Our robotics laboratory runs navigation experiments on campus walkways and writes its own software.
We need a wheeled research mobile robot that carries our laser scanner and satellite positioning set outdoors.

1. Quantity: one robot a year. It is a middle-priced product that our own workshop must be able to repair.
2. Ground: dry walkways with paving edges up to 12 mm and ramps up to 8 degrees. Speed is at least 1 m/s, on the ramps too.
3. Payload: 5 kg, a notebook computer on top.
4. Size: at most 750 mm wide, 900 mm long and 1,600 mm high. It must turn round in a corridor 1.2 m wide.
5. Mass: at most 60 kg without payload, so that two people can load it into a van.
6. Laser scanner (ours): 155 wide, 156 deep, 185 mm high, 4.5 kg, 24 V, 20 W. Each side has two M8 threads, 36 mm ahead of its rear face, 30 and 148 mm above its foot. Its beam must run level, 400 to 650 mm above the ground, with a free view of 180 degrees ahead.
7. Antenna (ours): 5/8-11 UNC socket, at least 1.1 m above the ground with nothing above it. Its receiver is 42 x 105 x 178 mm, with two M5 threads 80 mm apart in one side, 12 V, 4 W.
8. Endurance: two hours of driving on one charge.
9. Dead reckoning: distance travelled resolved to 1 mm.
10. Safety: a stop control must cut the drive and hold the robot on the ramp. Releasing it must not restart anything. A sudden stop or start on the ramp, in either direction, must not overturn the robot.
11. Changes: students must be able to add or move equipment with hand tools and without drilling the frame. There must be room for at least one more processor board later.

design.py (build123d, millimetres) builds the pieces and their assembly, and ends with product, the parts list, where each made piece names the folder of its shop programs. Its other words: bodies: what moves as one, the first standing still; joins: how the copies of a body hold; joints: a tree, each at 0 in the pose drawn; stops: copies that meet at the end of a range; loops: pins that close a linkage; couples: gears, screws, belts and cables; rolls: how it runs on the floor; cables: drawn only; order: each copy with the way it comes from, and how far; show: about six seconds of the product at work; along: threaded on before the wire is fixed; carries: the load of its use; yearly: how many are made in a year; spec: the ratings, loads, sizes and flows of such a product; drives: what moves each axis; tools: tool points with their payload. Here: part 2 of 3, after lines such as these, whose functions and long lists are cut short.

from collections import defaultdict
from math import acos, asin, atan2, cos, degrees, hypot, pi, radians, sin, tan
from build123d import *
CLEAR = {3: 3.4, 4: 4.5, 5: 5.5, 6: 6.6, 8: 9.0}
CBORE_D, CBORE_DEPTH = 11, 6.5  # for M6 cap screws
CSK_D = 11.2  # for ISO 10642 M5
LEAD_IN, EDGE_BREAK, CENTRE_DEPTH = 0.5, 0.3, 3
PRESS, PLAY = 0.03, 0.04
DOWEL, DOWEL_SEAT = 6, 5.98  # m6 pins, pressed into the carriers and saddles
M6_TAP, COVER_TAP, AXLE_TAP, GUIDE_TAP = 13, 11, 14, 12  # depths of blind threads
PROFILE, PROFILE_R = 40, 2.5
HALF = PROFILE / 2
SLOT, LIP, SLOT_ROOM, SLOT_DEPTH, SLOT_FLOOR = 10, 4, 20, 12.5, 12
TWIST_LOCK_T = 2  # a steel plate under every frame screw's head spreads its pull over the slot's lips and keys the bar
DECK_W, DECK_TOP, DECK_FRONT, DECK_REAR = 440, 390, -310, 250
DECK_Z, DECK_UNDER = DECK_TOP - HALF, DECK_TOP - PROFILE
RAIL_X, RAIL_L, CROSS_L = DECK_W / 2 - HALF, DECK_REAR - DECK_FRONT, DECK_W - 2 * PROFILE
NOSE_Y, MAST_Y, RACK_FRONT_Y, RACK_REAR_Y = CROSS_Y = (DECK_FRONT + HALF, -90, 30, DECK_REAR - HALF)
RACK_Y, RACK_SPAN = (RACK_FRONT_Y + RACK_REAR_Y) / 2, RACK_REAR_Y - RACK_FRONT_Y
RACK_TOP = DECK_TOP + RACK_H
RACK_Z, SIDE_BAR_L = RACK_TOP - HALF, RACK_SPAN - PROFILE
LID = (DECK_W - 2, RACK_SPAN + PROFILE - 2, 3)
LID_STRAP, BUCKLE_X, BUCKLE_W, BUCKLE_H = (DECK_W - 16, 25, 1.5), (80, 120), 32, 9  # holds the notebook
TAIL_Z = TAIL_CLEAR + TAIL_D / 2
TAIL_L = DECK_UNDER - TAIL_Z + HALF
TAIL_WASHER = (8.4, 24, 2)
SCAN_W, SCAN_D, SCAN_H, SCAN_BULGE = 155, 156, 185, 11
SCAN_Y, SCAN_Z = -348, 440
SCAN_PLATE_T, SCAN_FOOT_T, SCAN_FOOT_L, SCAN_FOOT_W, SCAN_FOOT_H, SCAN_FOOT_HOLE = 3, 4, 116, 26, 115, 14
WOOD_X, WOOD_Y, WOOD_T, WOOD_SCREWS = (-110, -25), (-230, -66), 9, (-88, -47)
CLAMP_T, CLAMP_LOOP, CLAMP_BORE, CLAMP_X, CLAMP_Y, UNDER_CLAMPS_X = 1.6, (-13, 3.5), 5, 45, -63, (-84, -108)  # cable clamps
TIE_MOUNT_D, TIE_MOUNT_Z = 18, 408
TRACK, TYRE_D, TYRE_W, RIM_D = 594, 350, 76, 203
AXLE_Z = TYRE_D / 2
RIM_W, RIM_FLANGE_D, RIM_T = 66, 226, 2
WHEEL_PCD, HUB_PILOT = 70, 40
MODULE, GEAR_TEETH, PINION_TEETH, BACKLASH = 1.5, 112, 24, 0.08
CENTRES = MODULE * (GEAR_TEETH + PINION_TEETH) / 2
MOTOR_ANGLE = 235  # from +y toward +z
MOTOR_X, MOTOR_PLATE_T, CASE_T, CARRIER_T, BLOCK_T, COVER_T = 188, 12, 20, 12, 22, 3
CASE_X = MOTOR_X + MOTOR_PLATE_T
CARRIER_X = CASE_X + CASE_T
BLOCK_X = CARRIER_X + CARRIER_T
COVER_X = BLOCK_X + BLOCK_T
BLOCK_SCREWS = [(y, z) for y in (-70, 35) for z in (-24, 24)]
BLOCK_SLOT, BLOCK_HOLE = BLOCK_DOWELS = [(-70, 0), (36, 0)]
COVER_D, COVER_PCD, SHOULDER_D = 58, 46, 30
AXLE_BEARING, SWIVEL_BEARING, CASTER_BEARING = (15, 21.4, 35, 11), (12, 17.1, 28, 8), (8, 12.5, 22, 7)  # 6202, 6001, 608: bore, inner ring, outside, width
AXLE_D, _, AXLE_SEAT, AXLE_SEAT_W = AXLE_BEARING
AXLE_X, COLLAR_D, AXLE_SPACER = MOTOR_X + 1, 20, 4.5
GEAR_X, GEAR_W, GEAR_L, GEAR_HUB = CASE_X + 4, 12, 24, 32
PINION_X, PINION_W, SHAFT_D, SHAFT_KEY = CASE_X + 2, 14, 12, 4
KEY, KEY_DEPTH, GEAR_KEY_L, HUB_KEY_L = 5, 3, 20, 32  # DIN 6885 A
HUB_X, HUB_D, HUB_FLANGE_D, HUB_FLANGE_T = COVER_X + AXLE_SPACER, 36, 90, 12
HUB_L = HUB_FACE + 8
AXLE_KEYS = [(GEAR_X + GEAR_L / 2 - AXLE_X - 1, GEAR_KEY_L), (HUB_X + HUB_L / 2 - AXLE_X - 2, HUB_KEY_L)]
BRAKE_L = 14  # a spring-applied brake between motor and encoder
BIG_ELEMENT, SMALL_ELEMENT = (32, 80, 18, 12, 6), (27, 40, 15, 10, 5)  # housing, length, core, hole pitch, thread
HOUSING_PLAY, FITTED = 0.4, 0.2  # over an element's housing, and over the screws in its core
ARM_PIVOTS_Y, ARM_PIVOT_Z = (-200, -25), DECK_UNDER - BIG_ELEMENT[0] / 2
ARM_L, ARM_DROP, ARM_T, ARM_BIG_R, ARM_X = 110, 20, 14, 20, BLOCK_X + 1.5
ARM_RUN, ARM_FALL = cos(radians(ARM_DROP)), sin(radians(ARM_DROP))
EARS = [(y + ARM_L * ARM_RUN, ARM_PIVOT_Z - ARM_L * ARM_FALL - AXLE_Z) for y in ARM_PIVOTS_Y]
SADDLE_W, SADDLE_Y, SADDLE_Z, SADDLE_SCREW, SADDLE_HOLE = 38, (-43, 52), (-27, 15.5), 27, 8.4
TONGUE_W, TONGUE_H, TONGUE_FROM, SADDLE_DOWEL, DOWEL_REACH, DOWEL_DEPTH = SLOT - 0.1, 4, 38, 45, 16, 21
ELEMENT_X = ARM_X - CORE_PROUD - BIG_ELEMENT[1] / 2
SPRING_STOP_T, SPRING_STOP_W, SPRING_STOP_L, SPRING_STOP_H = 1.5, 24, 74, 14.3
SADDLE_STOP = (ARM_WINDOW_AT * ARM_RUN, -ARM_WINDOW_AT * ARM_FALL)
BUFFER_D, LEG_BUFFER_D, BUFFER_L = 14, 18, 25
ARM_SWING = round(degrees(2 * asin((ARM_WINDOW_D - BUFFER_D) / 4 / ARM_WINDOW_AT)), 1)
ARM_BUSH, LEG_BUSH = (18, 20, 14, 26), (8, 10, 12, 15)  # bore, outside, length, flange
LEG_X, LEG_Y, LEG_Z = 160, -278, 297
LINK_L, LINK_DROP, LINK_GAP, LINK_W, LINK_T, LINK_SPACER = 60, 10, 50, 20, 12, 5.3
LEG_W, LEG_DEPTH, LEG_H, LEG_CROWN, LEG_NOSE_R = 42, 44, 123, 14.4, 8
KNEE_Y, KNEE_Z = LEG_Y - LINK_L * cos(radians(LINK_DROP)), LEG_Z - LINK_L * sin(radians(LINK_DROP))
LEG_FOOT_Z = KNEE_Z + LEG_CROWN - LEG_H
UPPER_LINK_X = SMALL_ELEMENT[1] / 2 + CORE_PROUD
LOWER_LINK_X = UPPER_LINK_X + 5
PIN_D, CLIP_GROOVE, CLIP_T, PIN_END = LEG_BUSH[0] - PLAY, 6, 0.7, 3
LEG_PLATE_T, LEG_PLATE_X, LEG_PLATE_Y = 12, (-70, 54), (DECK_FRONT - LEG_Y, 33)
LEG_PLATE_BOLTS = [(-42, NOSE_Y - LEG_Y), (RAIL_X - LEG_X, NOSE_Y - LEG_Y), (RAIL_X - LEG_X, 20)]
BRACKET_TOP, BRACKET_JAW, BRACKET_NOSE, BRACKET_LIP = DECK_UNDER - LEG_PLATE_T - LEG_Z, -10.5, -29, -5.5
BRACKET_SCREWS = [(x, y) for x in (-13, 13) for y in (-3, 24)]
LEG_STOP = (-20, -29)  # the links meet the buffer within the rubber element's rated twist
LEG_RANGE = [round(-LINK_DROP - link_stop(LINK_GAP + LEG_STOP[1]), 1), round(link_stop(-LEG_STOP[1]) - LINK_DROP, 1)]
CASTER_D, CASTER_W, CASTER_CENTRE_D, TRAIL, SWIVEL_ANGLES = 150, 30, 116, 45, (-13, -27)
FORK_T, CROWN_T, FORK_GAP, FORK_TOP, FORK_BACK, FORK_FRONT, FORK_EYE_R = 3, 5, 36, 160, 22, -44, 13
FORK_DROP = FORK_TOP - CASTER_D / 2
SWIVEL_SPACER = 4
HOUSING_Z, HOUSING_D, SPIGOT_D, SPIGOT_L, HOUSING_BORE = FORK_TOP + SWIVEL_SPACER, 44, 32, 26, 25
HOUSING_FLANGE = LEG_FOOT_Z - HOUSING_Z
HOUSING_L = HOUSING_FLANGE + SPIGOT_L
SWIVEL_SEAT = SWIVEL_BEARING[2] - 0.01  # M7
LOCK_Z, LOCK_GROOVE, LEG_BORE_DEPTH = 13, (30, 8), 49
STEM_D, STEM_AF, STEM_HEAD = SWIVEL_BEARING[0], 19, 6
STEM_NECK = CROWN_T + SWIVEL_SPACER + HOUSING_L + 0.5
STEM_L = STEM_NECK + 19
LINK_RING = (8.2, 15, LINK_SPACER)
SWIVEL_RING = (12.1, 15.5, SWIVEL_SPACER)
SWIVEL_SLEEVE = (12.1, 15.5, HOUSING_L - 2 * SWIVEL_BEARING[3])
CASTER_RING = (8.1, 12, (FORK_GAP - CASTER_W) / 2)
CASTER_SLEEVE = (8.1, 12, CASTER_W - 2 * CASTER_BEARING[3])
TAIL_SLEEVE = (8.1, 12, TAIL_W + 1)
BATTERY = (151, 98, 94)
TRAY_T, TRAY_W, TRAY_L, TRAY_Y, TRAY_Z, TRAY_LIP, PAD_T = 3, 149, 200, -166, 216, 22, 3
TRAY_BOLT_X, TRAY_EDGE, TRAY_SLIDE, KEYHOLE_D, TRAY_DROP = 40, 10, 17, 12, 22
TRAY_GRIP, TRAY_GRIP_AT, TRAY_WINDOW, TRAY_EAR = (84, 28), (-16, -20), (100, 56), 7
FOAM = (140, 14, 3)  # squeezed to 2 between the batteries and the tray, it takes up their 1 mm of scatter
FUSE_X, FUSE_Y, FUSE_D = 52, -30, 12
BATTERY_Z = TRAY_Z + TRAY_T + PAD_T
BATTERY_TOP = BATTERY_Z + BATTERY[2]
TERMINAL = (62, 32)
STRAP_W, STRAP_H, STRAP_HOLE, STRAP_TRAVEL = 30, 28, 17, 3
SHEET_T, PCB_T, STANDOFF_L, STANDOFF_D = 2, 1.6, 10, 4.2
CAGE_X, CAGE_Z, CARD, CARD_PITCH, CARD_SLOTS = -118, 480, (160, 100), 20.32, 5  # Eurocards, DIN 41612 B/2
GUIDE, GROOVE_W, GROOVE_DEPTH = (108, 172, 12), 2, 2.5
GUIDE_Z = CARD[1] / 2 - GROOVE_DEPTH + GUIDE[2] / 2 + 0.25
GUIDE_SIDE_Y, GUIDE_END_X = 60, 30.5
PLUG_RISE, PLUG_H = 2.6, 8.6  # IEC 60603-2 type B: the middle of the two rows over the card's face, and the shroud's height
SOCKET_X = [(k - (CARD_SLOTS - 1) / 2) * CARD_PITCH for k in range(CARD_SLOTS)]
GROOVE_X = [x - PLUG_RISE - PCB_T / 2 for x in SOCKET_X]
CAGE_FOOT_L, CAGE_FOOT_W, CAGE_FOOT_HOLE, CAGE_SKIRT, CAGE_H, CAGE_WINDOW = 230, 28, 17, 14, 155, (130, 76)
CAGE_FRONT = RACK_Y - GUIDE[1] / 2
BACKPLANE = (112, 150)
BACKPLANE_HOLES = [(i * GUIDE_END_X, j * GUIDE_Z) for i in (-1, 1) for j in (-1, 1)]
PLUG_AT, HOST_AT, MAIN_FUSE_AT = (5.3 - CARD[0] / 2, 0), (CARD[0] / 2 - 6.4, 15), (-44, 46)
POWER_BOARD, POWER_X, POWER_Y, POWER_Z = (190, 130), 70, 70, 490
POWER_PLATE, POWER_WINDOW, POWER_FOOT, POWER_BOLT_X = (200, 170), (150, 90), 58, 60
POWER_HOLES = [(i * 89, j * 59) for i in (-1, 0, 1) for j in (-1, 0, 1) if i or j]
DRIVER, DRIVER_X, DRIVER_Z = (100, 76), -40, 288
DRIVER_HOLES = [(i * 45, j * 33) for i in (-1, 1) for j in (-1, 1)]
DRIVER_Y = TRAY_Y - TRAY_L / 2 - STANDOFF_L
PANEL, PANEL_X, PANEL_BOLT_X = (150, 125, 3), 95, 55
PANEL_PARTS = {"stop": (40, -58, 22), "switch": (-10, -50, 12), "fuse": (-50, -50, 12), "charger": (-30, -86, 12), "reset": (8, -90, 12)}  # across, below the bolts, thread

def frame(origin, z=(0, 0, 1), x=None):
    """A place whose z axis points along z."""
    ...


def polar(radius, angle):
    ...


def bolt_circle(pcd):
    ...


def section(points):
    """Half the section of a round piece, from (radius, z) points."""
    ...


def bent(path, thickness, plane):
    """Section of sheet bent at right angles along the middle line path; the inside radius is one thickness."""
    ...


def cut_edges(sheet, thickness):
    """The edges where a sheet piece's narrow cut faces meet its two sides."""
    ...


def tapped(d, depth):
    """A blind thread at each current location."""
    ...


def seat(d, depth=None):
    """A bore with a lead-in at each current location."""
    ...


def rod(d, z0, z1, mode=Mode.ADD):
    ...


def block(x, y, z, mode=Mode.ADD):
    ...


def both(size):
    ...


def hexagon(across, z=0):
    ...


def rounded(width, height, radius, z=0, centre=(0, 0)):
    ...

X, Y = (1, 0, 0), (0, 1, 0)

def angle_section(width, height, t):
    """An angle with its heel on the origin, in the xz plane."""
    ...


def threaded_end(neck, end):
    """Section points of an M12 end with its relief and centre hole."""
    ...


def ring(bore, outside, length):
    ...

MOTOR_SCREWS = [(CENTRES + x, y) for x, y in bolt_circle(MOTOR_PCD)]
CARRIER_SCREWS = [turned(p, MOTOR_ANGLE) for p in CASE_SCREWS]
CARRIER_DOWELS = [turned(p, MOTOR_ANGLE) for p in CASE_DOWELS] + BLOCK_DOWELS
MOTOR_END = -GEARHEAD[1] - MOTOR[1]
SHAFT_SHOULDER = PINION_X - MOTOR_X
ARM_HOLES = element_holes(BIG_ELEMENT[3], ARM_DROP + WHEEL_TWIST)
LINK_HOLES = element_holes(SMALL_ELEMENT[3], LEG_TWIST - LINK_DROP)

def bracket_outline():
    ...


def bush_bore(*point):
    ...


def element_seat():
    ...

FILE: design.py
def make_leg_bracket():
    """x runs rearward, y up and z across. The rubber element slides in from the side; the lip takes the upper links' pull."""
    with BuildPart() as part:
        extrude(bracket_outline(), LEG_W / 2, both=True)
        extrude(element_seat(), LEG_W / 2, both=True, mode=Mode.SUBTRACT)
        block((BRACKET_NOSE, BRACKET_JAW), (BRACKET_LIP, BRACKET_TOP), both(LEG_W), Mode.SUBTRACT)
        bush_bore(0, -LINK_GAP)
        with Locations(*[frame((*LEG_STOP, side * LEG_W / 2), (0, 0, side)) for side in (-1, 1)]):
            tapped(6, M6_TAP)
        with Locations(*[frame((y, BRACKET_TOP, x), Y) for x, y in BRACKET_SCREWS]):
            tapped(6, M6_TAP)
        with Locations(frame((0, BRACKET_TOP, 0), Y)):
            Hole(8 / 2, BRACKET_TOP)
    return part.part


def link_outline():
    with BuildSketch() as sketch:
        with Locations((LINK_L / 2, 0)):
            SlotCenterToCenter(LINK_L, LINK_W)
    return sketch.sketch


def pin_hole(x):
    with Locations((x, 0, LINK_T), frame((x, 0, 0), (0, 0, -1))):
        seat(LEG_BUSH[0])


def make_upper_link():
    with BuildPart() as part:
        extrude(link_outline(), LINK_T)
        with Locations(*LINK_HOLES):
            Hole((5 + FITTED) / 2)
        pin_hole(LINK_L)
    return part.part


def make_lower_link():
    with BuildPart() as part:
        extrude(link_outline(), LINK_T)
        pin_hole(0)
        pin_hole(LINK_L)
    return part.part


def make_link_spacer():
    return ring(*LINK_RING)


def pin_sizes(link_x):
    """Where the clip's groove begins and ends, and where the pin ends, from its middle."""
    start = link_x + LINK_T + 0.2
    return start, start + CLIP_T + 0.05, link_x + LINK_T + PIN_END


def pin(link_x):
    start, stop, end = pin_sizes(link_x)
    r = PIN_D / 2
    half = [(r, start), (CLIP_GROOVE / 2, start), (CLIP_GROOVE / 2, stop), (r, stop), (r, end - LEAD_IN), (r - LEAD_IN, end), (0, end)]
    with BuildPart() as part:
        revolve(section(half + [(x, -z) for x, z in half[::-1]]), Axis.Z)
    return part.part


def make_upper_pin():
    return pin(UPPER_LINK_X)


def make_lower_pin():
    return pin(LOWER_LINK_X)


LEG_FOOT = LEG_CROWN - LEG_H


def leg_outline():
    with BuildSketch() as sketch:
        with Locations((0, LEG_CROWN - LEG_H / 2)):
            Rectangle(LEG_DEPTH, LEG_H)
        fillet(sketch.vertices().group_by(Axis.Y)[-1].sort_by(Axis.X)[0], LEG_NOSE_R)
    return sketch.sketch


def make_leg_post():
    """x runs rearward, y up and z across; the upper pin lies on the origin."""
    with BuildPart() as part:
        extrude(leg_outline(), LEG_W / 2, both=True)
        bush_bore(0, 0)
        bush_bore(0, -LINK_GAP)
        with Locations(frame((0, LEG_FOOT, 0), (0, -1, 0))):
            seat(SPIGOT_D, LEG_BORE_DEPTH)
        with Locations(frame((-LEG_DEPTH / 2, LEG_FOOT + LOCK_Z, 0), (-1, 0, 0))):
            Hole(6 / 2, LEG_DEPTH / 2)
    return part.part


HOUSING_R = 6
GROOVE_Z = (HOUSING_FLANGE + LOCK_Z - LOCK_GROOVE[1] / 2, HOUSING_FLANGE + LOCK_Z + LOCK_GROOVE[1] / 2)


def make_swivel_housing():
    r = (SPIGOT_D - PLAY) / 2
    with BuildPart() as part:
        rod(HOUSING_D, 0, HOUSING_FLANGE)
        fillet(part.edges().sort_by(Axis.Z)[0], HOUSING_R)
        revolve(section([(0, HOUSING_FLANGE), (r, HOUSING_FLANGE), (r, GROOVE_Z[0]), (LOCK_GROOVE[0] / 2, GROOVE_Z[0]), (LOCK_GROOVE[0] / 2, GROOVE_Z[1]),
                         (r, GROOVE_Z[1]), (r, HOUSING_L - LEAD_IN), (r - LEAD_IN, HOUSING_L), (0, HOUSING_L)]), Axis.Z)
        Hole(HOUSING_BORE / 2)
        with Locations((0, 0, HOUSING_L), frame((0, 0, 0), (0, 0, -1))):
            seat(SWIVEL_SEAT, SWIVEL_BEARING[3])
    return part.part


def make_swivel_stem():
    with BuildPart() as part:
        revolve(section([(0, 0), (STEM_D / 2, 0), (STEM_D / 2, STEM_NECK), *threaded_end(STEM_NECK, STEM_L)]), Axis.Z)
        extrude(hexagon(STEM_AF, -STEM_HEAD), STEM_HEAD)
    return part.part


def make_swivel_spacer():
    return ring(*SWIVEL_RING)


def make_swivel_sleeve():
    return ring(*SWIVEL_SLEEVE)


def make_fork_crown():
    # Welded between the cheeks, as the brake cannot fold so deep and narrow a fork
    with BuildPart() as part:
        block(both(FORK_GAP), (FORK_FRONT, FORK_BACK), (0, CROWN_T))
        Hole((STEM_D + 0.2) / 2)
    return part.part


def make_fork_cheek():
    """y = 0 is the top of the crown; the wheel trails toward -x."""
    with BuildPart() as part:
        with BuildSketch():
            with BuildLine():
                behind, ahead = [(-TRAIL + y, -FORK_DROP + z) for y, z in (polar(FORK_EYE_R, -38), polar(FORK_EYE_R, 170))]
                Polyline(ahead, (FORK_FRONT, -12), (FORK_FRONT, 0), (FORK_BACK, 0), (FORK_BACK, -20), behind)
                ThreePointArc(behind, (-TRAIL, -FORK_DROP - FORK_EYE_R), ahead)
            make_face()
            with Locations((-TRAIL, -FORK_DROP)):
                Circle(8.2 / 2, mode=Mode.SUBTRACT)
        extrude(amount=FORK_T, dir=(0, 0, 1))
    return part.part


def make_caster_tyre():
    with BuildPart() as part:
        rod(CASTER_D, *both(CASTER_W))
        fillet(part.edges().filter_by(GeomType.CIRCLE), 7)
        Hole(CASTER_CENTRE_D / 2)
    return part.part


def make_caster_wheel():
    edge, (_, _, outside, width) = CASTER_W / 2, CASTER_BEARING
    half = [(9.5, edge - width), (outside / 2, edge - width), (outside / 2, edge), (17, edge), (21, 9), (49, 9), (53, edge - 1), (CASTER_CENTRE_D / 2, edge - 1)]
    with BuildPart() as part:
        revolve(section(half + [(r, -z) for r, z in half[::-1]]), Axis.Z)
    return part.part


def make_caster_spacer():
    return ring(*CASTER_RING)


def make_caster_sleeve():
    return ring(*CASTER_SLEEVE)


# ======== Batteries, rack sheet metal and boards

def make_battery_tray(edge_break=EDGE_BREAK):
    """z = 0 is the underside; the origin lies under the middle of the batteries.

    It hangs on its four screws by two open slots and two keyholes: with the screws loosened it slides astern, and comes out ahead between the legs.
    """
    t, wall, top = TRAY_T, (TRAY_L + TRAY_T) / 2, DECK_UNDER - TRAY_Z
    front, rear = NOSE_Y - TRAY_Y, RACK_FRONT_Y - TRAY_Y
    lip = TRAY_W / 2 + 1.5 * t
    with BuildPart() as part:
        path = [(front - TRAY_EDGE, top - t / 2), (-wall, top - t / 2), (-wall, t / 2), (wall, t / 2), (wall, top - t / 2), (rear + TRAY_EDGE, top - t / 2)]
        extrude(bent(path, t, Plane.YZ), TRAY_W / 2, both=True)
        extrude(bent([(-lip, TRAY_LIP), (-lip, t / 2), (lip, t / 2), (lip, TRAY_LIP)], t, Plane.XZ), TRAY_L / 2 - 20, both=True)
        with GridLocations(TRAY_W, TRAY_L - 40 + 4, 2, 2):
            Box(2 * t, 4, 4 * t, mode=Mode.SUBTRACT)  # bend reliefs
        with BuildSketch(Plane.XZ.offset(TRAY_L / 2)):  # the front wall has an ear for the driver
            with Locations((DRIVER_X, DRIVER_Z - TRAY_Z)):
                RectangleRounded(*[2 * (v + TRAY_EAR) for v in max(DRIVER_HOLES)], 4)
        extrude(amount=t)
        with BuildSketch():
            with GridLocations(0, BATTERY[1], 1, 2):
                RectangleRounded(*TRAY_WINDOW, 10)
        extrude(amount=t, mode=Mode.SUBTRACT)
        with BuildSketch(Plane.XY.offset(top)):
            for x in (-TRAY_BOLT_X, TRAY_BOLT_X):
                with Locations(*[(x, y - TRAY_SLIDE / 2) for y in (front, rear)]):
                    SlotCenterToCenter(TRAY_SLIDE, CLEAR[6], rotation=90)
                with Locations((x, rear - TRAY_SLIDE)):
                    Circle(KEYHOLE_D / 2)
            with Locations((TRAY_GRIP_AT[0], TRAY_GRIP_AT[1] - TRAY_Y)):
                SlotOverall(*TRAY_GRIP)
            with Locations((FUSE_X, FUSE_Y - TRAY_Y)):
                Circle(FUSE_D / 2 + 0.15)
        extrude(amount=-t, mode=Mode.SUBTRACT)
        if edge_break:
            chamfer(cut_edges(part.part, t), edge_break)
        with Locations(*[frame((0, y, BATTERY_TOP + STRAP_HOLE - TRAY_Z), Y) for y in (-wall, wall)]):
            Hole(CLEAR[6] / 2, 2 * t)
        with Locations(*[frame((DRIVER_X + x, -TRAY_L / 2, DRIVER_Z + z - TRAY_Z), Y) for x, z in DRIVER_HOLES]):
            Hole(STANDOFF_D / 2, t)
    return part.part


def make_battery_pad():
    with BuildPart() as part:
        extrude(rounded(TRAY_W, TRAY_L - 2 * TRAY_T, 3), PAD_T)
    return part.part


def make_foam_strip():
    with BuildPart() as part:
        block(both(FOAM[0]), both(FOAM[1]), (0, FOAM[2]))
    return part.part


def make_battery():
    with BuildPart() as part:
        extrude(rounded(*BATTERY[:2], 3), BATTERY[2])
        with Locations(*[(TERMINAL[0], y, BATTERY[2] + 3) for y in (-TERMINAL[1], TERMINAL[1])]):
            Box(6.3, 4, 6)  # blade terminals
    return part.part


def make_battery_strap():
    t, end = TRAY_T, (TRAY_L - TRAY_T) / 2
    with BuildPart() as part:
        extrude(bent([(-end, STRAP_H), (-end, t / 2), (end, t / 2), (end, STRAP_H)], t, Plane.YZ), STRAP_W / 2, both=True)
        with BuildSketch(Plane.XZ):  # slots, so that it is pressed onto batteries of any height before its screws are tightened
            with Locations((0, STRAP_HOLE)):
                SlotCenterToCenter(STRAP_TRAVEL, CLEAR[6], rotation=90)
        extrude(amount=TRAY_L, both=True, mode=Mode.SUBTRACT)
    return part.part


def make_rack_top():
    with BuildPart() as part:
        extrude(rounded(*LID[:2], PROFILE_R), LID[2])
        with Locations((-RAIL_X, 0), (RAIL_X, 0)):
            Hole(CLEAR[6] / 2)
    return part.part


def make_notebook_strap():
    """Webbing with a cam buckle, lying flat as on an empty lid; the lid's screws go through its eyelets."""
    length, width, t = LID_STRAP
    with BuildPart() as part:
        block(both(length), both(width), (0, t))
        block(BUCKLE_X, both(BUCKLE_W), (0, BUCKLE_H))
        with Locations((-RAIL_X, 0), (RAIL_X, 0)):
            Hole(CLEAR[6] / 2)
    return part.part


def sheet_window(size, z):
    """Through the upright leg of an angle."""
    extrude(Plane.YZ * rounded(*size, 10, centre=(0, z)), SHEET_T, both=True, mode=Mode.SUBTRACT)


def make_cage_side():
    with BuildPart() as part:
        extrude(angle_section(CAGE_FOOT_W, CAGE_H, SHEET_T), CAGE_FOOT_L / 2, both=True)
        for side in (-1, 1):
            block((0, SHEET_T), (side * GUIDE[1] / 2, side * CAGE_FOOT_L), (CAGE_SKIRT, CAGE_H), Mode.SUBTRACT)
        with Locations(*[(CAGE_FOOT_HOLE, y) for y in both(RACK_SPAN)]):
            Hole(CLEAR[6] / 2)
        with Locations(*[frame((0, y, CAGE_Z - DECK_TOP + z), X) for y in (-GUIDE_SIDE_Y, GUIDE_SIDE_Y) for z in (-GUIDE_Z, GUIDE_Z)]):
            Hole(CLEAR[4] / 2)
        sheet_window(CAGE_WINDOW, CAGE_Z - DECK_TOP)
    return part.part


GUIDE_SIDE_HOLES = [((side * GUIDE[0] / 2, y, 0), (side, 0, 0)) for side in (-1, 1) for y in (-GUIDE_SIDE_Y, GUIDE_SIDE_Y)]
GUIDE_END_HOLES = [((x, side * GUIDE[1] / 2, 0), (0, side, 0)) for side in (-1, 1) for x in (-GUIDE_END_X, GUIDE_END_X)]


def make_card_guide():
    with BuildPart() as part:
        Box(*GUIDE)
        with Locations(*[(x, 0, GUIDE[2] / 2) for x in GROOVE_X]):
            Box(GROOVE_W, GUIDE[1], 2 * GROOVE_DEPTH, mode=Mode.SUBTRACT)
        for d, holes in ((4, GUIDE_SIDE_HOLES), (3, GUIDE_END_HOLES)):
            with Locations(*[frame(*hole) for hole in holes]):
                tapped(d, GUIDE_TAP)
    return part.part


def make_card_retainer():
    with BuildPart() as part:
        extrude(rounded(GUIDE[0], 20, 2, centre=(0, 4)), SHEET_T)
        with Locations((-GUIDE_END_X, 0), (GUIDE_END_X, 0)):
            Hole(CLEAR[3] / 2)
    return part.part


def board(size, screws, pegs=(), peg_d=2.85):
    with BuildPart() as part:
        block(both(size[0]), both(size[1]), (0, PCB_T))
        for hole, d in [(p, 3.2) for p in screws] + [(p, peg_d) for p in pegs]:
            with Locations(hole):
                Hole(d / 2)
    return part.part


def make_backplane():
    """The pegs are those of the DIN 41612 sockets."""
    return board(BACKPLANE, BACKPLANE_HOLES, [(x + 0.97, y) for x in SOCKET_X for y in both(50)])


def make_processor_card():
    """With the holes of a DE-9 socket and of the DIN 41612 plug."""
    return board(CARD, [(HOST_AT[0] + 1.42, HOST_AT[1] + y) for y in both(25)], [(PLUG_AT[0] - 2.54, y) for y in both(48.26)])


def make_power_board():
    return board(POWER_BOARD, POWER_HOLES, [MAIN_FUSE_AT], 2.4)


def make_motor_driver():
    return board(DRIVER, DRIVER_HOLES)


def make_bus_socket():
    with BuildPart() as part:
        block(both(8), both(55), (0, 3))
        block(both(6), both(44), (3, 11.5))
    return part.part


def make_bus_plug():
    """The origin lies on the card's upper face, at its front edge; the shroud overhangs that edge and drops below the face."""
    with BuildPart() as part:
        block((0, 8), both(54), (0, 6))
        block((-8.5, 0), both(48), (PLUG_RISE - PLUG_H / 2, PLUG_RISE + PLUG_H / 2))
        block((-8.5, -0.5), both(44), (PLUG_RISE - 3, PLUG_RISE + 3), Mode.SUBTRACT)
    return part.part


def make_power_plate():
    """The foot runs along x from the heel; the board stands over it."""
    with BuildPart() as part:
        extrude(angle_section(POWER_FOOT, POWER_PLATE[1], SHEET_T), POWER_PLATE[0] / 2, both=True)
        with Locations(*[(POWER_Y + SHEET_T - RACK_FRONT_Y, y) for y in (-POWER_BOLT_X, POWER_BOLT_X)]):
            Hole(CLEAR[6] / 2)
        with Locations(*[frame((0, y, POWER_Z - DECK_TOP + z), X) for y, z in POWER_HOLES]):
            Hole(STANDOFF_D / 2)
        sheet_window(POWER_WINDOW, POWER_Z - DECK_TOP)
    return part.part


def make_switch_panel():
    with BuildPart() as part:
        extrude(rounded(*PANEL[:2], 5, centre=(0, 17 - PANEL[1] / 2)), PANEL[2])
        with Locations((-PANEL_BOLT_X, 0), (PANEL_BOLT_X, 0)):
            Hole(CLEAR[6] / 2)
        for x, y, d in PANEL_PARTS.values():
            with Locations((x, y)):
                Hole(d / 2 + 0.15)
    return part.part


def panel_part(thread, body, head):
    """A part that goes into the panel from outside; head lists (diameter, height) from the panel up."""
    with BuildPart() as part:
        rod(thread, -14, 0)
        rod(thread - 2, -body, -14)
        z = 0
        for d, height in head:
            rod(d, z, z + height)
            z += height
        fillet(part.edges().sort_by(Axis.Z)[-1], head[-1][1] / 2.5)
    return part.part


def make_stop_button():
    return panel_part(22, 45, [(29, 8), (20, 10), (40, 13)])


def make_reset_button():
    return panel_part(12, 24, [(16, 3), (10, 4)])


def make_fuse_holder():
    return panel_part(FUSE_D, 42, [(17, 3), (13, 10)])


def make_charge_socket():
    return panel_part(12, 20, [(16, 2), (12, 6)])


def make_main_switch():
    with BuildPart() as part:
        block(both(18), both(30), (-24, 0))
        rod(12, 0, 12)
        with Locations(frame((0, 0, 9), (0, 0.15, 1))):
            rod(5, 0, 18)
    return part.part


# ======== Standard parts

SOCKET_AF = {3: 2.5, 4: 3, 5: 4, 6: 5, 8: 6}
CAP_HEAD = {3: 5.5, 4: 7, 5: 8.5, 6: 10, 8: 13}
BUTTON_HEAD = {3: (5.7, 1.65, 2), 4: (7.6, 2.2, 2.5), 5: (9.5, 2.75, 3), 6: (10.5, 3.3, 4), 8: (14, 4.4, 5)}
LOCKNUT = {6: (10, 5.2, 7), 8: (13, 6.8, 9.2), 12: (18, 10.8, 14.4)}


def make_cap_screw(d, length, head=None):
    head = head or d
    with BuildPart() as part:
        rod(CAP_HEAD[d], 0, head)
        chamfer(part.edges().sort_by(Axis.Z)[-1], d / 12)
        rod(d, -length, 0)
        extrude(hexagon(SOCKET_AF[d], 0.45 * head), head, mode=Mode.SUBTRACT)
    return part.part


def make_button_screw(d, length):
    head, height, across = BUTTON_HEAD[d]
    with BuildPart() as part:
        with BuildSketch(Plane.XZ):
            with BuildLine():
                Polyline((0.2 * head, height), (0, height), (0, -length), (d / 2, -length), (d / 2, 0), (head / 2, 0), (head / 2, 0.15 * height))
                RadiusArc((0.2 * head, height), (head / 2, 0.15 * height), 0.55 * head)
            make_face()
        revolve(axis=Axis.Z)
        extrude(hexagon(across, 0.4 * height), height, mode=Mode.SUBTRACT)
    return part.part


def make_countersunk_screw():
    with BuildPart() as part:
        revolve(section([(0, 0), (CSK_D / 2, 0), (2.5, 2.5 - CSK_D / 2), (2.5, -20), (0, -20)]), Axis.Z)
        extrude(hexagon(3, -2), 2, mode=Mode.SUBTRACT)
    return part.part


def make_set_screw():
    with BuildPart() as part:
        rod(8, -20, 0)
        extrude(hexagon(4, -5), 5, mode=Mode.SUBTRACT)
    return part.part


def make_hex_bolt(d, length, across, head):
    with BuildPart() as part:
        extrude(hexagon(across), head)
        rod(d, -length, 0)
    return part.part


def make_nut(d, across, height, collar=0):
    with BuildPart() as part:
        extrude(hexagon(across), height)
        if collar:
            rod(0.92 * across, height, collar)
        Hole(d / 2)
    return part.part


def make_dowel(length):
    with BuildPart() as part:
        rod(DOWEL, 0, length)
        chamfer(part.edges().filter_by(GeomType.CIRCLE), 0.6)
    return part.part


def make_clip():
    with BuildPart() as part:
        rod(12, 0, CLIP_T)
        Hole(CLIP_GROOVE / 2)
        block((0, 6), both(5.3), (0, CLIP_T), Mode.SUBTRACT)
    return part.part


def make_inner_ring(bore, land, outside, width):
    return ring(bore, land, width)


def make_outer_ring(bore, land, outside, width):
    with BuildPart() as part:
        rod(outside, 0, width)
        Hole(land / 2 + 0.05)
        with Locations((0, 0, 0), (0, 0, width)):
            Hole((outside - land + bore) / 2, 0.3)  # the seals lie back from the faces
    return part.part


# ======== Where every copy goes, what it moves with, and when it is put in

UP, DOWN, AHEAD, ASTERN = (0, 0, 1), (0, 0, -1), (0, -1, 0), (0, 1, 0)
SIDES = {-1: "left", 1: "right"}
places, bodies = defaultdict(list), defaultdict(list, frame=[])
order, joins, joints, stops, loops, couples, drives, rollers = [], [], [], [], [], [], [], []


def copy(piece, place, body="frame"):
    places[piece].append(place)
    name = f"{piece}-{len(places[piece])}"
    bodies[body].append(name)
    return name


def axis_of(place, way=UP):
    return [round(v, 4) for v in (place * Pos(*way)).position - place.position]


def put(steps, names, way=UP, travel=80):
    steps.append({"put": list(names), "from": list(way), "travel": travel} if steps else {"put": list(names)})
    return names


def fit(steps, piece, place, body="frame", way=None, travel=80):
    """One copy in a step of its own; it comes along its own z unless a way is given."""
    return put(steps, [copy(piece, place, body)], way or axis_of(place), travel)[0]


def fit_all(steps, piece, spots, body="frame", way=None, travel=60):
    return put(steps, [copy(piece, place, body) for place in spots], way or axis_of(spots[0]), travel)


def put_group(steps, name, own, way, travel):
    steps += [{"group": name, "steps": own}, {"put": ["@" + name], "from": list(way), "travel": travel}]


def fit_bearing(steps, name, place, inner, outer, way=None):
    return put(steps, [copy(f"{name} inner ring", place, inner), copy(f"{name} outer ring", place, outer)], way or axis_of(place), 60)[1]


def fit_element(steps, name, place, body, way):
    """A rubber torsion element; gives a cord and the core that it presses on."""
    cords = [copy(f"{name} cord", place * Rot(0, 0, 90 * k)) for k in range(4)]
    core = copy(f"{name} core", place, body)
    put(steps, [copy(name, place), *cords, core], way)
    return [cords[0], core]


def fit_pressed(steps, piece, spots, host, body="frame", way=None):
    for place in spots:
        joins.append([fit(steps, piece, place, body, way, 50), host, "press"])


def hinge(name, on, moves, at, axis=X, **more):
    joints.append({"name": name, "type": "hinge", "on": on, "moves": moves, "at": list(at), "axis": list(axis), **more})

def fit_end_screw(steps, end, turn):
    """turn lays the plate along the slot that it is to enter."""
    fit(steps, "Twist lock", end * Rot(0, 0, turn), travel=25)
    fit(steps, "Frame screw", end * Pos(0, 0, LIP + TWIST_LOCK_T), travel=25)


def bar_with_nuts(piece, place, length, nuts):
    """A bar is made ready on the bench: first its slot nuts are loaded."""
    steps = []
    fit(steps, piece, place)
    if nuts:
        fit_all(steps, "Slot nut M6", nuts, way=axis_of(place), travel=length + 20)
    return steps


def start_screws(steps, place, length, turn=0):
    """Last, a screw is started in each end."""
    for end in (frame((0, 0, 0), DOWN), frame((0, 0, length))):
        fit_end_screw(steps, place * end, turn)
    return steps


def top_bar(piece, place, length, nuts=()):
    return start_screws(bar_with_nuts(piece, place, length, nuts), place, length, 90)


def upright(piece, place, turn=0):
    steps = []
    name = fit(steps, piece, place)
    fit_end_screw(steps, place * frame((0, 0, 0), DOWN), turn)
    return name, steps


def across(y, z):
    return frame((-CROSS_L / 2, y, z), X)


def along(x, y, z):
    return frame((x, y, z), ASTERN)


SCAN_FOOT_X = SCAN_W / 2 + SCAN_PLATE_T
CAGE_SIDE_X = GUIDE[0] / 2 + SHEET_T
CAGE_BOLTS_X = [CAGE_X + side * (CAGE_SIDE_X - CAGE_FOOT_HOLE) for side in SIDES]
POWER_BOLTS_X = [POWER_X + side * POWER_BOLT_X for side in SIDES]
TRAY_BOLTS_X = [side * TRAY_BOLT_X for side in SIDES]
CLAMPS_AT = {"board": frame((WOOD_SCREWS[0], MAST_Y, DECK_TOP + WOOD_T)), "beam": frame((CLAMP_X, MAST_Y, DECK_TOP)), "rail": frame((-DECK_W / 2, CLAMP_Y, DECK_Z), (-1, 0, 0)),
             "encoder": frame((UNDER_CLAMPS_X[0], MAST_Y, DECK_UNDER), DOWN), "control": frame((UNDER_CLAMPS_X[1], MAST_Y, DECK_UNDER), DOWN)}
rails, posts = {}, []


def build_tail():
    strut, steps = upright("Tail strut", frame((0, RACK_REAR_Y, DECK_UNDER), DOWN))
    fit_pressed(steps, "End cap", [frame((0, RACK_REAR_Y, DECK_UNDER - TAIL_L), DOWN)], strut)
    ends = []
    for side, hand in SIDES.items():
        place = frame((side * HALF, RACK_REAR_Y, TAIL_Z), (side, 0, 0))
        sleeve_at = place * Pos(0, 0, TAIL_WASHER[2])
        wheel_at, washer_at = sleeve_at * Pos(0, 0, TAIL_SLEEVE[2] / 2), sleeve_at * Pos(0, 0, TAIL_SLEEVE[2])
        fit(steps, "Wide washer M8", place)
        fit(steps, "Tail sleeve", sleeve_at)
        fit(steps, "Tail wheel", wheel_at, f"{hand} tail wheel")
        fit(steps, "Washer M8", washer_at)
        ends.append(washer_at * Pos(0, 0, 1.6))
        hinge(f"{hand} tail wheel", "frame", f"{hand} tail wheel", wheel_at.position)
    fit(steps, "Cap screw M8x110", ends[0], travel=120)
    fit(steps, "Locknut M8", ends[1])
    return steps


def build_deck():
    over = {NOSE_Y: [side * (SCAN_FOOT_X + SCAN_FOOT_HOLE) for side in SIDES], MAST_Y: [], RACK_FRONT_Y: CAGE_BOLTS_X + POWER_BOLTS_X, RACK_REAR_Y: CAGE_BOLTS_X}
    under = {NOSE_Y: TRAY_BOLTS_X, RACK_FRONT_Y: TRAY_BOLTS_X}
    rails[-1] = fit(order, "Rail", along(-RAIL_X, DECK_FRONT, DECK_Z))
    for k, y in enumerate(CROSS_Y):
        nuts = [frame((x, y, DECK_TOP)) for x in over[y]] + [frame((x, y, DECK_UNDER), DOWN) for x in under.get(y, [])]
        steps = bar_with_nuts("Mast beam" if y in (MAST_Y, RACK_REAR_Y) else "Cross bar", across(y, DECK_Z), CROSS_L, nuts)
        if y == NOSE_Y:
            for side in SIDES:
                fit(steps, "Slot nut M8", frame((side * (LEG_X + LEG_PLATE_BOLTS[0][0]), y, DECK_UNDER), DOWN), way=(side, 0, 0), travel=100)
        if y == MAST_Y:
            put_group(steps, "mast", upright("Mast", frame((0, y, DECK_TOP)))[1], X, CROSS_L / 2 + 40)
            fit_all(steps, "Slot nut M6", [frame((x, y, DECK_TOP)) for x in WOOD_SCREWS], way=(-1, 0, 0), travel=180)
            fit(steps, "Slot nut M6", CLAMPS_AT["beam"], way=X, travel=180)
            fit_all(steps, "Slot nut M6", [CLAMPS_AT["encoder"], CLAMPS_AT["control"]], way=(-1, 0, 0), travel=130)
        if y == RACK_REAR_Y:  # the tail strut hangs from a second beam like the mast's
            put_group(steps, "tail", build_tail(), X, CROSS_L / 2 + 80)
        put_group(order, f"cross bar {k + 1}", start_screws(steps, across(y, DECK_Z), CROSS_L), ASTERN, DECK_REAR - y + 40)
    rails[1] = fit(order, "Rail", along(RAIL_X, DECK_FRONT, DECK_Z), way=AHEAD, travel=RAIL_L + 20)
    fit(order, "Slot nut M6", CLAMPS_AT["rail"], way=AHEAD, travel=280)
    for side in SIDES:
        spots = [LEG_Y + y for _, y in LEG_PLATE_BOLTS[1:]] + [y + k * SADDLE_SCREW for y in ARM_PIVOTS_Y for k in (-1, 1)]
        fit_all(order, "Slot nut M8", [frame((side * RAIL_X, y, DECK_UNDER), DOWN, Y) for y in spots], way=AHEAD, travel=340)
        for y in (RACK_FRONT_Y, RACK_REAR_Y):
            name, steps = upright("Receiver post" if (side, y) == (1, RACK_FRONT_Y) else "Rack post", frame((side * RAIL_X, y, DECK_TOP)), 90)
            posts.append(name)
            put_group(order, f"post {len(posts)}", steps, ASTERN, DECK_REAR - y + 40)
        fit_pressed(order, "End cap", [frame((side * RAIL_X, DECK_FRONT, DECK_Z), AHEAD), frame((side * RAIL_X, DECK_REAR, DECK_Z), ASTERN)], rails[side])


BACKPLANE_AT = frame((CAGE_X, CAGE_FRONT, CAGE_Z), AHEAD)
POWER_AT = frame((POWER_X, POWER_Y + SHEET_T - STANDOFF_L, POWER_Z), AHEAD)
DRIVER_AT = frame((DRIVER_X, DRIVER_Y, DRIVER_Z), AHEAD)
PANEL_AT = frame((PANEL_X, DECK_REAR, RACK_Z), ASTERN, (-1, 0, 0))


def fit_board(steps, piece, place, holes, host):
    fit_pressed(steps, "Standoff", [place * Pos(x, y, -STANDOFF_L) for x, y in holes], host, way=axis_of(place, DOWN))
    fit(steps, piece, place)
    fit_all(steps, "Screw M3x10", [place * Pos(x, y, PCB_T) for x, y in holes])


def build_cage():
    steps = []
    fit(steps, "Cage side", frame((CAGE_X - CAGE_SIDE_X, RACK_Y, DECK_TOP)))
    fit_all(steps, "Card guide", [frame((CAGE_X, RACK_Y, CAGE_Z + k * GUIDE_Z), (0, 0, -k)) for k in (-1, 1)], way=X)
    fit(steps, "Cage side", frame((CAGE_X + CAGE_SIDE_X, RACK_Y, DECK_TOP), UP, (-1, 0, 0)), way=X)
    for side in SIDES:
        fit_all(steps, "Screw M4x12", [frame((CAGE_X + side * CAGE_SIDE_X, RACK_Y + i * GUIDE_SIDE_Y, CAGE_Z + j * GUIDE_Z), (side, 0, 0)) for i in (-1, 1) for j in (-1, 1)])
    put_group(order, "card cage", steps, UP, 240)
    fit_all(order, "Screw M6x12", [frame((x, y, DECK_TOP + SHEET_T)) for x in CAGE_BOLTS_X for y in (RACK_FRONT_Y, RACK_REAR_Y)])
    own = []
    backplane = fit(own, "Backplane", BACKPLANE_AT)
    for socket in fit_all(own, "Bus socket", [frame((CAGE_X + x, CAGE_FRONT, CAGE_Z), ASTERN) for x in SOCKET_X]):
        joins.append([socket, backplane, "solder"])
    put_group(order, "backplane", own, AHEAD, 40)
    fit_all(order, "Screw M3x10", [BACKPLANE_AT * Pos(x, y, PCB_T) for x, y in BACKPLANE_HOLES])
    rear = CAGE_FRONT + GUIDE[1]
    for k in (0, 2, 4):
        own, place = [], frame((CAGE_X + GROOVE_X[k] - PCB_T / 2, rear - CARD[0] / 2, CAGE_Z), X)
        card = fit(own, "Processor card", place)
        joins.append([fit(own, "Bus plug", place * Pos(-CARD[0] / 2, 0, PCB_T)), card, "solder"])
        put_group(order, f"card {k + 1}", own, ASTERN, 190)
    place = frame((CAGE_X, rear, CAGE_Z - GUIDE_Z), ASTERN, (-1, 0, 0))
    fit(order, "Card retainer", place)
    fit_all(order, "Screw M3x10", [place * Pos(x, 0, SHEET_T) for x in (-GUIDE_END_X, GUIDE_END_X)])


def build_rack():
    steps = []
    plate = fit(steps, "Power plate", frame((POWER_X, POWER_Y + SHEET_T, DECK_TOP), UP, AHEAD))
    fit_board(steps, "Power board", POWER_AT, POWER_HOLES, plate)
    put_group(order, "power plate", steps, UP, 240)
    fit_all(order, "Screw M6x12", [frame((x, RACK_FRONT_Y, DECK_TOP + SHEET_T)) for x in POWER_BOLTS_X])
    panel_bolts = [PANEL_AT * Pos(side * PANEL_BOLT_X, 0) for side in SIDES]
    lid_bolts = {side: frame((side * RAIL_X, RACK_Y, RACK_TOP), UP, Y) for side in SIDES}
    put_group(order, "front top bar", top_bar("Cross bar", across(RACK_FRONT_Y, RACK_Z), CROSS_L), UP, 60)
    put_group(order, "rear top bar", top_bar("Cross bar", across(RACK_REAR_Y, RACK_Z), CROSS_L, panel_bolts), UP, 60)
    for side, hand in SIDES.items():
        put_group(order, f"{hand} top bar", top_bar("Side bar", along(side * RAIL_X, RACK_FRONT_Y + HALF, RACK_Z), SIDE_BAR_L, [lid_bolts[side]]), UP, 60)
    fit(order, "Rack top", frame((0, RACK_Y, RACK_TOP)))
    fit(order, "Notebook strap", frame((0, RACK_Y, RACK_TOP + LID[2])))
    # Washers that span the slot keep the screws from cracking the acrylic
    on_lid = [place * Pos(0, 0, LID[2] + LID_STRAP[2]) for place in lid_bolts.values()]
    fit_all(order, "Wide washer M6", on_lid)
    fit_all(order, "Screw M6x16", [place * Pos(0, 0, 1.6) for place in on_lid])
    joins.append([fit(order, "Tie mount", frame((-RAIL_X, RACK_FRONT_Y - HALF, TIE_MOUNT_Z), AHEAD), travel=20), posts[0], "glue"])
    steps = []
    fit(steps, "Switch panel", PANEL_AT)
    for piece, key in (("Stop button", "stop"), ("Reset button", "reset"), ("Charge fuse", "fuse"), ("Charge socket", "charger")):
        x, y, d = PANEL_PARTS[key]
        fit(steps, piece, PANEL_AT * Pos(x, y, PANEL[2]))
        fit(steps, f"Panel nut M{d}", PANEL_AT * frame((x, y, 0), DOWN))
    x, y, d = PANEL_PARTS["switch"]
    fit(steps, "Main switch", PANEL_AT * Pos(x, y), way=AHEAD)
    fit(steps, f"Panel nut M{d}", PANEL_AT * Pos(x, y, PANEL[2]))
    put_group(order, "switch panel", steps, ASTERN, 80)
    fit_all(order, "Screw M6x12", [place * Pos(0, 0, PANEL[2]) for place in panel_bolts])


BATTERIES_AT = [frame((0, TRAY_Y + k * BATTERY[1] / 2, BATTERY_Z)) for k in (-1, 1)]
FUSE_AT = frame((FUSE_X, FUSE_Y, DECK_UNDER))


def build_tray():
    steps = []
    tray = fit(steps, "Battery tray", frame((0, TRAY_Y, TRAY_Z)))
    fit_board(steps, "Motor driver", DRIVER_AT, DRIVER_HOLES, tray)
    fit(steps, "Battery pad", frame((0, TRAY_Y, TRAY_Z + TRAY_T)), travel=180)
    for k in (-1, 1):
        on_lip = frame((k * (TRAY_W / 2 + TRAY_T), TRAY_Y, TRAY_Z + TRAY_LIP - FOAM[1] / 2 - 1), (-k, 0, 0))
        on_wall = frame((0, TRAY_Y + k * TRAY_L / 2, DRIVER_Z), (0, -k, 0))
        joins.extend([fit(steps, "Foam strip", place, travel=20), tray, "glue"] for place in (on_lip, on_wall))
    for place in BATTERIES_AT:
        fit(steps, "Battery", place, travel=180)
    fit(steps, "Battery strap", frame((0, TRAY_Y, BATTERY_TOP)))
    for k in (-1, 1):
        z = BATTERY_TOP + STRAP_HOLE
        fit(steps, "Screw M6x16", frame((0, TRAY_Y + k * (TRAY_L / 2 + TRAY_T), z), (0, k, 0)), travel=25)
        fit(steps, "Locknut M6", frame((0, TRAY_Y + k * (TRAY_L / 2 - TRAY_T), z), (0, -k, 0)), travel=25)
    fit(steps, "Main fuse", FUSE_AT)
    fit(steps, f"Panel nut M{FUSE_D}", FUSE_AT * frame((0, 0, -TRAY_T), DOWN), travel=45)
    fit_all(order, "Screw M6x12", [frame((x, y, DECK_UNDER - TRAY_T), DOWN) for x in TRAY_BOLTS_X for y in (NOSE_Y, RACK_FRONT_Y)])
    order.extend([{"group": "batteries", "steps": steps}, {"put": ["@batteries"], "path": [[0, TRAY_SLIDE, 0], [0, 0, -TRAY_DROP], [0, -RAIL_L, 0]]}])


TO_MOTOR = (0, *polar(1, MOTOR_ANGLE))
MOTOR_Y, MOTOR_Z = CENTRES * TO_MOTOR[1], AXLE_Z + CENTRES * TO_MOTOR[2]


def build_drive(side):
    hand, out, inward = SIDES[side], (side, 0, 0), (-side, 0, 0)
    carrier, wheel, pinion = f"{hand} carrier", f"{hand} wheel", f"{hand} pinion"

    def on_axle(x, way=out, toward=TO_MOTOR):
        return frame((side * x, 0, AXLE_Z), way, toward)

    def beside(x, point, way=out):
        return frame((side * x, point[0], AXLE_Z + point[1]), way)

    # Rubber elements, saddles and arms
    arms = []
    for y, which in zip(ARM_PIVOTS_Y, ("front", "rear")):
        arm_body = f"{hand} {which} arm"

        def on_pivot(x, way=out):
            return frame((side * x, y, ARM_PIVOT_Z), way, (0, ARM_RUN, -ARM_FALL))

        steps = []
        saddle = fit(steps, "Saddle", frame((side * RAIL_X, y, ARM_PIVOT_Z), X))
        fit_pressed(steps, "Dowel 6x30", [frame((side * RAIL_X, y + SADDLE_DOWEL, DECK_UNDER + DOWEL_REACH - 30))], saddle)
        element = fit_element(steps, "Wheel spring", frame((side * ELEMENT_X, y, ARM_PIVOT_Z), X), arm_body, UP)
        put_group(order, f"{hand} {which} saddle", steps, DOWN, 60)
        under = frame((side * RAIL_X, y, ARM_PIVOT_Z + SADDLE_Z[0] - SPRING_STOP_T), UP, inward)
        fit(order, "Spring stop", under, way=DOWN)
        fit_all(order, "Cap screw M8x55", [under * frame((0, k * SADDLE_SCREW, 0), DOWN) for k in (-1, 1)])
        stop_at = frame((side * (RAIL_X + SADDLE_W / 2), y + SADDLE_STOP[0], ARM_PIVOT_Z + SADDLE_STOP[1]), out)
        buffer = fit(order, "Buffer", stop_at)
        fit(order, "Cap screw M6x35", stop_at * Pos(0, 0, BUFFER_L))
        steps = []
        arm_at = on_pivot(ARM_X + ARM_T * (side < 0), X)
        arm = fit(steps, "Swing arm", arm_at, arm_body)
        fit_pressed(steps, "Arm bush", [on_pivot(ARM_X, inward) * Pos(ARM_L, 0)], arm, arm_body)
        put_group(order, arm_body, steps, out, 40)
        fit_all(order, "Cap screw M6x25", [arm_at * frame((*p, ARM_T * (side > 0)), (0, 0, side)) for p in ARM_HOLES], arm_body)
        arms.append((arm_body, element, arm, buffer, (side * (ARM_X + ARM_T / 2), y, ARM_PIVOT_Z)))

    # The drive unit is built on the bench
    steps = []
    plate = fit(steps, "Carrier", frame((min(side * CARRIER_X, side * BLOCK_X), 0, AXLE_Z), X), carrier)
    fit_pressed(steps, "Dowel 6x30", [beside(CARRIER_X + 1, p) for p in BLOCK_DOWELS], plate, carrier)
    fit_pressed(steps, "Dowel 6x40", [beside(BLOCK_X - 2, p, inward) for p in CARRIER_DOWELS[:2]], plate, carrier)
    fit(steps, "Bearing block", on_axle(BLOCK_X, toward=Y), carrier)
    fit_all(steps, "Cap screw M6x25", [beside(COVER_X - CBORE_DEPTH, p) for p in BLOCK_SCREWS], carrier)
    fit_bearing(steps, "Axle bearing", on_axle(COVER_X - AXLE_SEAT_W), wheel, carrier)
    fit(steps, "Bearing cap", on_axle(COVER_X, toward=Y), carrier)
    fit_all(steps, "Screw M4x12", [beside(COVER_X + COVER_T, p) for p in bolt_circle(COVER_PCD)], carrier)
    own = []
    fit(own, "Axle", on_axle(AXLE_X), wheel)
    key_at = [on_axle(AXLE_X + z) * frame((AXLE_D / 2 - KEY_DEPTH, 0, 0), X, UP) for z, _ in AXLE_KEYS]
    fit(own, "Gear key", key_at[0], wheel, travel=20)
    gear = fit(own, "Gear", on_axle(GEAR_X), wheel, inward)
    fit(own, "Axle spacer", on_axle(GEAR_X, inward), wheel)
    fit_bearing(own, "Axle bearing", on_axle(GEAR_X - AXLE_SPACER, inward), wheel, carrier)
    end = on_axle(GEAR_X - AXLE_SPACER - AXLE_SEAT_W, inward)
    fit(own, "Wide washer M6", end, wheel)
    fit(own, "Screw M6x12", end * Pos(0, 0, 1.6), wheel)
    put_group(steps, f"{hand} axle", own, inward, 150)
    fit(steps, "Gear case", on_axle(CASE_X), carrier, inward)
    own = []
    fit(own, "Motor plate", on_axle(MOTOR_X), carrier)
    motor_at = on_axle(MOTOR_X) * Pos(CENTRES, 0)
    shaft_at = motor_at * Rot(0, 0, 180 / PINION_TEETH)
    motor = put(own, [copy("Gearmotor", motor_at, carrier), copy("Gearmotor shaft", shaft_at, pinion), copy("Motor brake", motor_at * Pos(0, 0, MOTOR_END), carrier),
                      copy("Encoder", frame((side * (MOTOR_X + MOTOR_END - BRAKE_L), MOTOR_Y, MOTOR_Z), out, AHEAD), carrier)], inward)
    fit_all(own, "Motor screw", [on_axle(CASE_X) * Pos(*p) for p in MOTOR_SCREWS], carrier)
    small = fit(own, "Pinion", shaft_at * Pos(0, 0, SHAFT_SHOULDER), pinion)
    fit(own, "Wide washer M4", shaft_at * Pos(0, 0, SHAFT_SHOULDER + PINION_W), pinion)
    fit(own, "Screw M4x10", shaft_at * Pos(0, 0, SHAFT_SHOULDER + PINION_W + 1), pinion)
    put_group(steps, f"{hand} motor plate", own, inward, 60)
    fit_all(steps, "Cap screw M5x40", [beside(MOTOR_X, p, inward) for p in CARRIER_SCREWS], carrier, travel=200)
    fit(steps, "Axle spacer", on_axle(COVER_X), wheel)
    fit(steps, "Hub key", key_at[1], wheel, travel=20)
    fit(steps, "Hub", on_axle(HUB_X), wheel)
    fit(steps, "Washer M12", on_axle(HUB_X + HUB_L), wheel)
    fit(steps, "Locknut M12", on_axle(HUB_X + HUB_L + 2.5), wheel)
    put_group(order, f"{hand} drive", steps, DOWN, 260)
    fit_all(order, "Pivot pin", [beside(BLOCK_X, p, inward) for p in EARS], carrier, out)
    for piece, x in (("Washer M12", CARRIER_X), ("Locknut M12", CARRIER_X - 2.5)):
        order.append({"put": [copy(piece, beside(x, p, inward), carrier) for p in EARS], "path": [[-side * RAIL_X, 0, 0], [0, 0, -DECK_UNDER]]})
    tyre = put(order, [copy("Tyre", on_axle(TRACK / 2, toward=DOWN), wheel), copy("Inner tube", on_axle(TRACK / 2), wheel), copy("Rim", on_axle(TRACK / 2), wheel)], out, 100)[0]
    fit_all(order, "Bolt M8x16", [on_axle(TRACK / 2 + RIM_T) * Pos(*p) for p in bolt_circle(WHEEL_PCD)], wheel)

    (front, element, arm, buffer, pivot), (rear, _, _, _, rear_pivot) = arms
    ears = [(pivot[0], y, AXLE_Z + z) for y, z in EARS]
    hinge(f"{hand} suspension", "frame", front, pivot, range=[-ARM_SWING, ARM_SWING], holds_by=element)
    hinge(f"{hand} carrier pivot", front, carrier, ears[0])
    hinge(f"{hand} rear arm pivot", "frame", rear, rear_pivot)
    loops.append({"between": [rear, carrier], "at": list(ears[1]), "axis": list(X)})
    stops.extend({"joint": f"{hand} suspension", "at": k * ARM_SWING, "between": [arm, buffer]} for k in (-1, 1))
    hinge(f"{hand} wheel", carrier, wheel, (side * COVER_X, 0, AXLE_Z))
    hinge(f"{hand} motor", carrier, pinion, (side * MOTOR_X, MOTOR_Y, MOTOR_Z))
    couples.append({"follows": f"{hand} motor", "drive": f"{hand} wheel", "ratio": -GEAR_TEETH / PINION_TEETH, "between": [small, gear]})
    drives.append({"joint": f"{hand} wheel", "by": motor[:2], "rated": 10, "peak": 20, "speed": 360, "brake": True})
    rollers.append([f"{hand} wheel", tyre])


def build_caster(steps, side, post_name):
    hand = SIDES[side]
    post, fork, wheel = f"{hand} leg", f"{hand} fork", f"{hand} caster"
    crown_at = Location((side * LEG_X, KNEE_Y, FORK_TOP), (0, 0, SWIVEL_ANGLES[side > 0]))
    housing_at, width = crown_at * Pos(0, 0, SWIVEL_SPACER), SWIVEL_BEARING[3]
    own, cartridge, roller = [], [], []
    crown_plate = fit(own, "Fork crown", crown_at * Pos(0, 0, -CROWN_T), fork)
    for x in (-FORK_GAP / 2 - FORK_T, FORK_GAP / 2):  # TIG corner welds along the top
        joins.append([fit(own, "Fork cheek", crown_at * frame((x, 0, 0), X), fork, UP), crown_plate, "weld"])
    fit(own, "Swivel stem", crown_at * Pos(0, 0, -CROWN_T), fork, DOWN, 180)
    fit(own, "Swivel spacer", crown_at, fork)
    housing = fit(cartridge, "Swivel housing", housing_at, post)
    joins.append([fit_bearing(cartridge, "Swivel bearing", housing_at, fork, post, DOWN), housing, "press"])
    fit(cartridge, "Swivel sleeve", housing_at * Pos(0, 0, width), fork)
    joins.append([fit_bearing(cartridge, "Swivel bearing", housing_at * Pos(0, 0, HOUSING_L - width), fork, post), housing, "press"])
    put_group(own, f"{hand} swivel", cartridge, UP, 80)
    fit(own, "Swivel spacer", housing_at * Pos(0, 0, HOUSING_L), fork)
    fit(own, "Locknut M12", housing_at * Pos(0, 0, HOUSING_L + SWIVEL_SPACER), fork)
    axle_at = crown_at * frame((0, -TRAIL, -FORK_DROP), X)
    ends = [axle_at, axle_at * frame((0, 0, 0), DOWN)]
    tyre = put(roller, [copy("Caster tyre", axle_at, wheel), copy("Caster wheel", axle_at, wheel)])[0]
    fit_bearing(roller, "Caster bearing", ends[1] * Pos(0, 0, CASTER_SLEEVE[2] / 2), fork, wheel)
    fit(roller, "Caster sleeve", axle_at * Pos(0, 0, -CASTER_SLEEVE[2] / 2), fork)
    fit_bearing(roller, "Caster bearing", ends[0] * Pos(0, 0, CASTER_SLEEVE[2] / 2), fork, wheel)
    for end in ends:
        fit(roller, "Caster spacer", end * Pos(0, 0, CASTER_W / 2), fork)
    put_group(own, f"{hand} caster wheel", roller, DOWN, 120)
    fit(own, "Bolt M8x55", ends[1] * Pos(0, 0, FORK_GAP / 2 + FORK_T), fork)
    fit(own, "Locknut M8", ends[0] * Pos(0, 0, FORK_GAP / 2 + FORK_T), fork)
    put_group(steps, f"{hand} caster", own, DOWN, 70)
    fit(steps, "Cap screw M6x10", frame((side * LEG_X, KNEE_Y - LOCK_GROOVE[0] / 2 - 10, LEG_FOOT_Z + LOCK_Z), AHEAD), post)
    hinge(f"{hand} swivel", post, fork, housing_at.position, UP)
    hinge(f"{hand} caster", fork, wheel, axle_at.position, axis_of(axle_at))


def build_leg(side):
    hand, x0 = SIDES[side], side * LEG_X
    upper, lower, post = f"{hand} upper links", f"{hand} lower links", f"{hand} leg"
    forward = (0, *polar(1, 180 + LINK_DROP))
    hip, heel, knee, ankle = (LEG_Y, LEG_Z), (LEG_Y, LEG_Z - LINK_GAP), (KNEE_Y, KNEE_Z), (KNEE_Y, KNEE_Z - LINK_GAP)

    def at(point, k, x):
        return frame((x0 + k * x, *point), (k, 0, 0), forward)

    def clip(pin_at, link_x, body):
        for k in SIDES:
            place = at(pin_at, k, pin_sizes(link_x)[0] + 0.02)
            place = frame(place.position, (k, 0, 0), UP)
            fit(order, "E-clip", place, body, DOWN, 15)

    steps = []
    bracket = fit(steps, "Leg bracket", frame((x0, *hip), X))
    fit_pressed(steps, "Leg bush", [at(heel, k, LEG_W / 2) for k in SIDES], bracket)
    element = fit_element(steps, "Leg spring", frame((x0, *hip), X), upper, X)
    fit(steps, "Set screw", frame((x0, LEG_Y, LEG_Z + SMALL_ELEMENT[0] / 2 + 20)))
    fit(steps, f"{hand.title()} leg plate", frame((x0, LEG_Y, DECK_UNDER - LEG_PLATE_T)))
    fit_all(steps, "Cap screw M6x16", [frame((x0 + x, LEG_Y + y, DECK_UNDER - CBORE_DEPTH)) for x, y in BRACKET_SCREWS])
    put_group(order, f"{hand} leg bracket", steps, DOWN, 60)
    bolts = [frame((x0 + side * x, LEG_Y + y, DECK_UNDER - LEG_PLATE_T), DOWN) for x, y in LEG_PLATE_BOLTS]
    fit_all(order, "Washer M8", bolts)
    fit_all(order, "Screw M8x25", [place * Pos(0, 0, 1.6) for place in bolts])
    stop_at = (LEG_Y + LEG_STOP[0], LEG_Z + LEG_STOP[1])
    for k in SIDES:
        buffer = fit(order, "Leg buffer", at(stop_at, k, LEG_W / 2), travel=30)
        fit(order, "Cap screw M6x35", at(stop_at, k, LEG_W / 2 + BUFFER_L), travel=40)
        link_at = frame((x0 + k * (UPPER_LINK_X + LINK_T * (k < 0)), *hip), X, forward)
        top = fit(order, "Upper link", link_at, upper, (k, 0, 0), 40)
        fit_all(order, "Cap screw M5x25", [link_at * frame((*p, LINK_T * (k > 0)), (0, 0, k)) for p in LINK_HOLES], upper, travel=30)
    steps = []
    post_name = fit(steps, "Leg post", frame((x0, *knee), X), post)
    fit_pressed(steps, "Leg bush", [at(point, k, LEG_W / 2) for point in (knee, ankle) for k in SIDES], post_name, post)
    build_caster(steps, side, post_name)
    put_group(order, f"{hand} leg", steps, AHEAD, 80)
    fit(order, "Upper pin", at(knee, side, 0), upper, travel=90)
    clip(knee, UPPER_LINK_X, upper)
    fit_all(order, "Lower pin", [at(point, side, 0) for point in (heel, ankle)], lower, travel=90)
    for k in SIDES:
        fit_all(order, "Link spacer", [at(point, k, LOWER_LINK_X - LINK_SPACER) for point in (heel, ankle)], lower, travel=30)
        bottom = fit(order, "Lower link", at(heel, k, LOWER_LINK_X), lower, travel=30)
    for point in (heel, ankle):
        clip(point, LOWER_LINK_X, lower)

    joints[-2:-2] = [{"name": f"{hand} leg", "type": "hinge", "on": "frame", "moves": upper, "at": [x0, *hip], "axis": list(X), "range": LEG_RANGE, "holds_by": element},
                     {"name": f"{hand} knee", "type": "hinge", "on": upper, "moves": post, "at": [x0, *knee], "axis": list(X)}]
    hinge(f"{hand} lower link pivot", "frame", lower, (x0, *heel))
    loops.append({"between": [lower, post], "at": [x0, *ankle], "axis": list(X)})
    stops.extend({"joint": f"{hand} leg", "at": end, "between": [link, buffer]} for end, link in zip(LEG_RANGE, (bottom, top)))


SCANNER_AT = Pos(0, SCAN_Y, SCAN_Z)
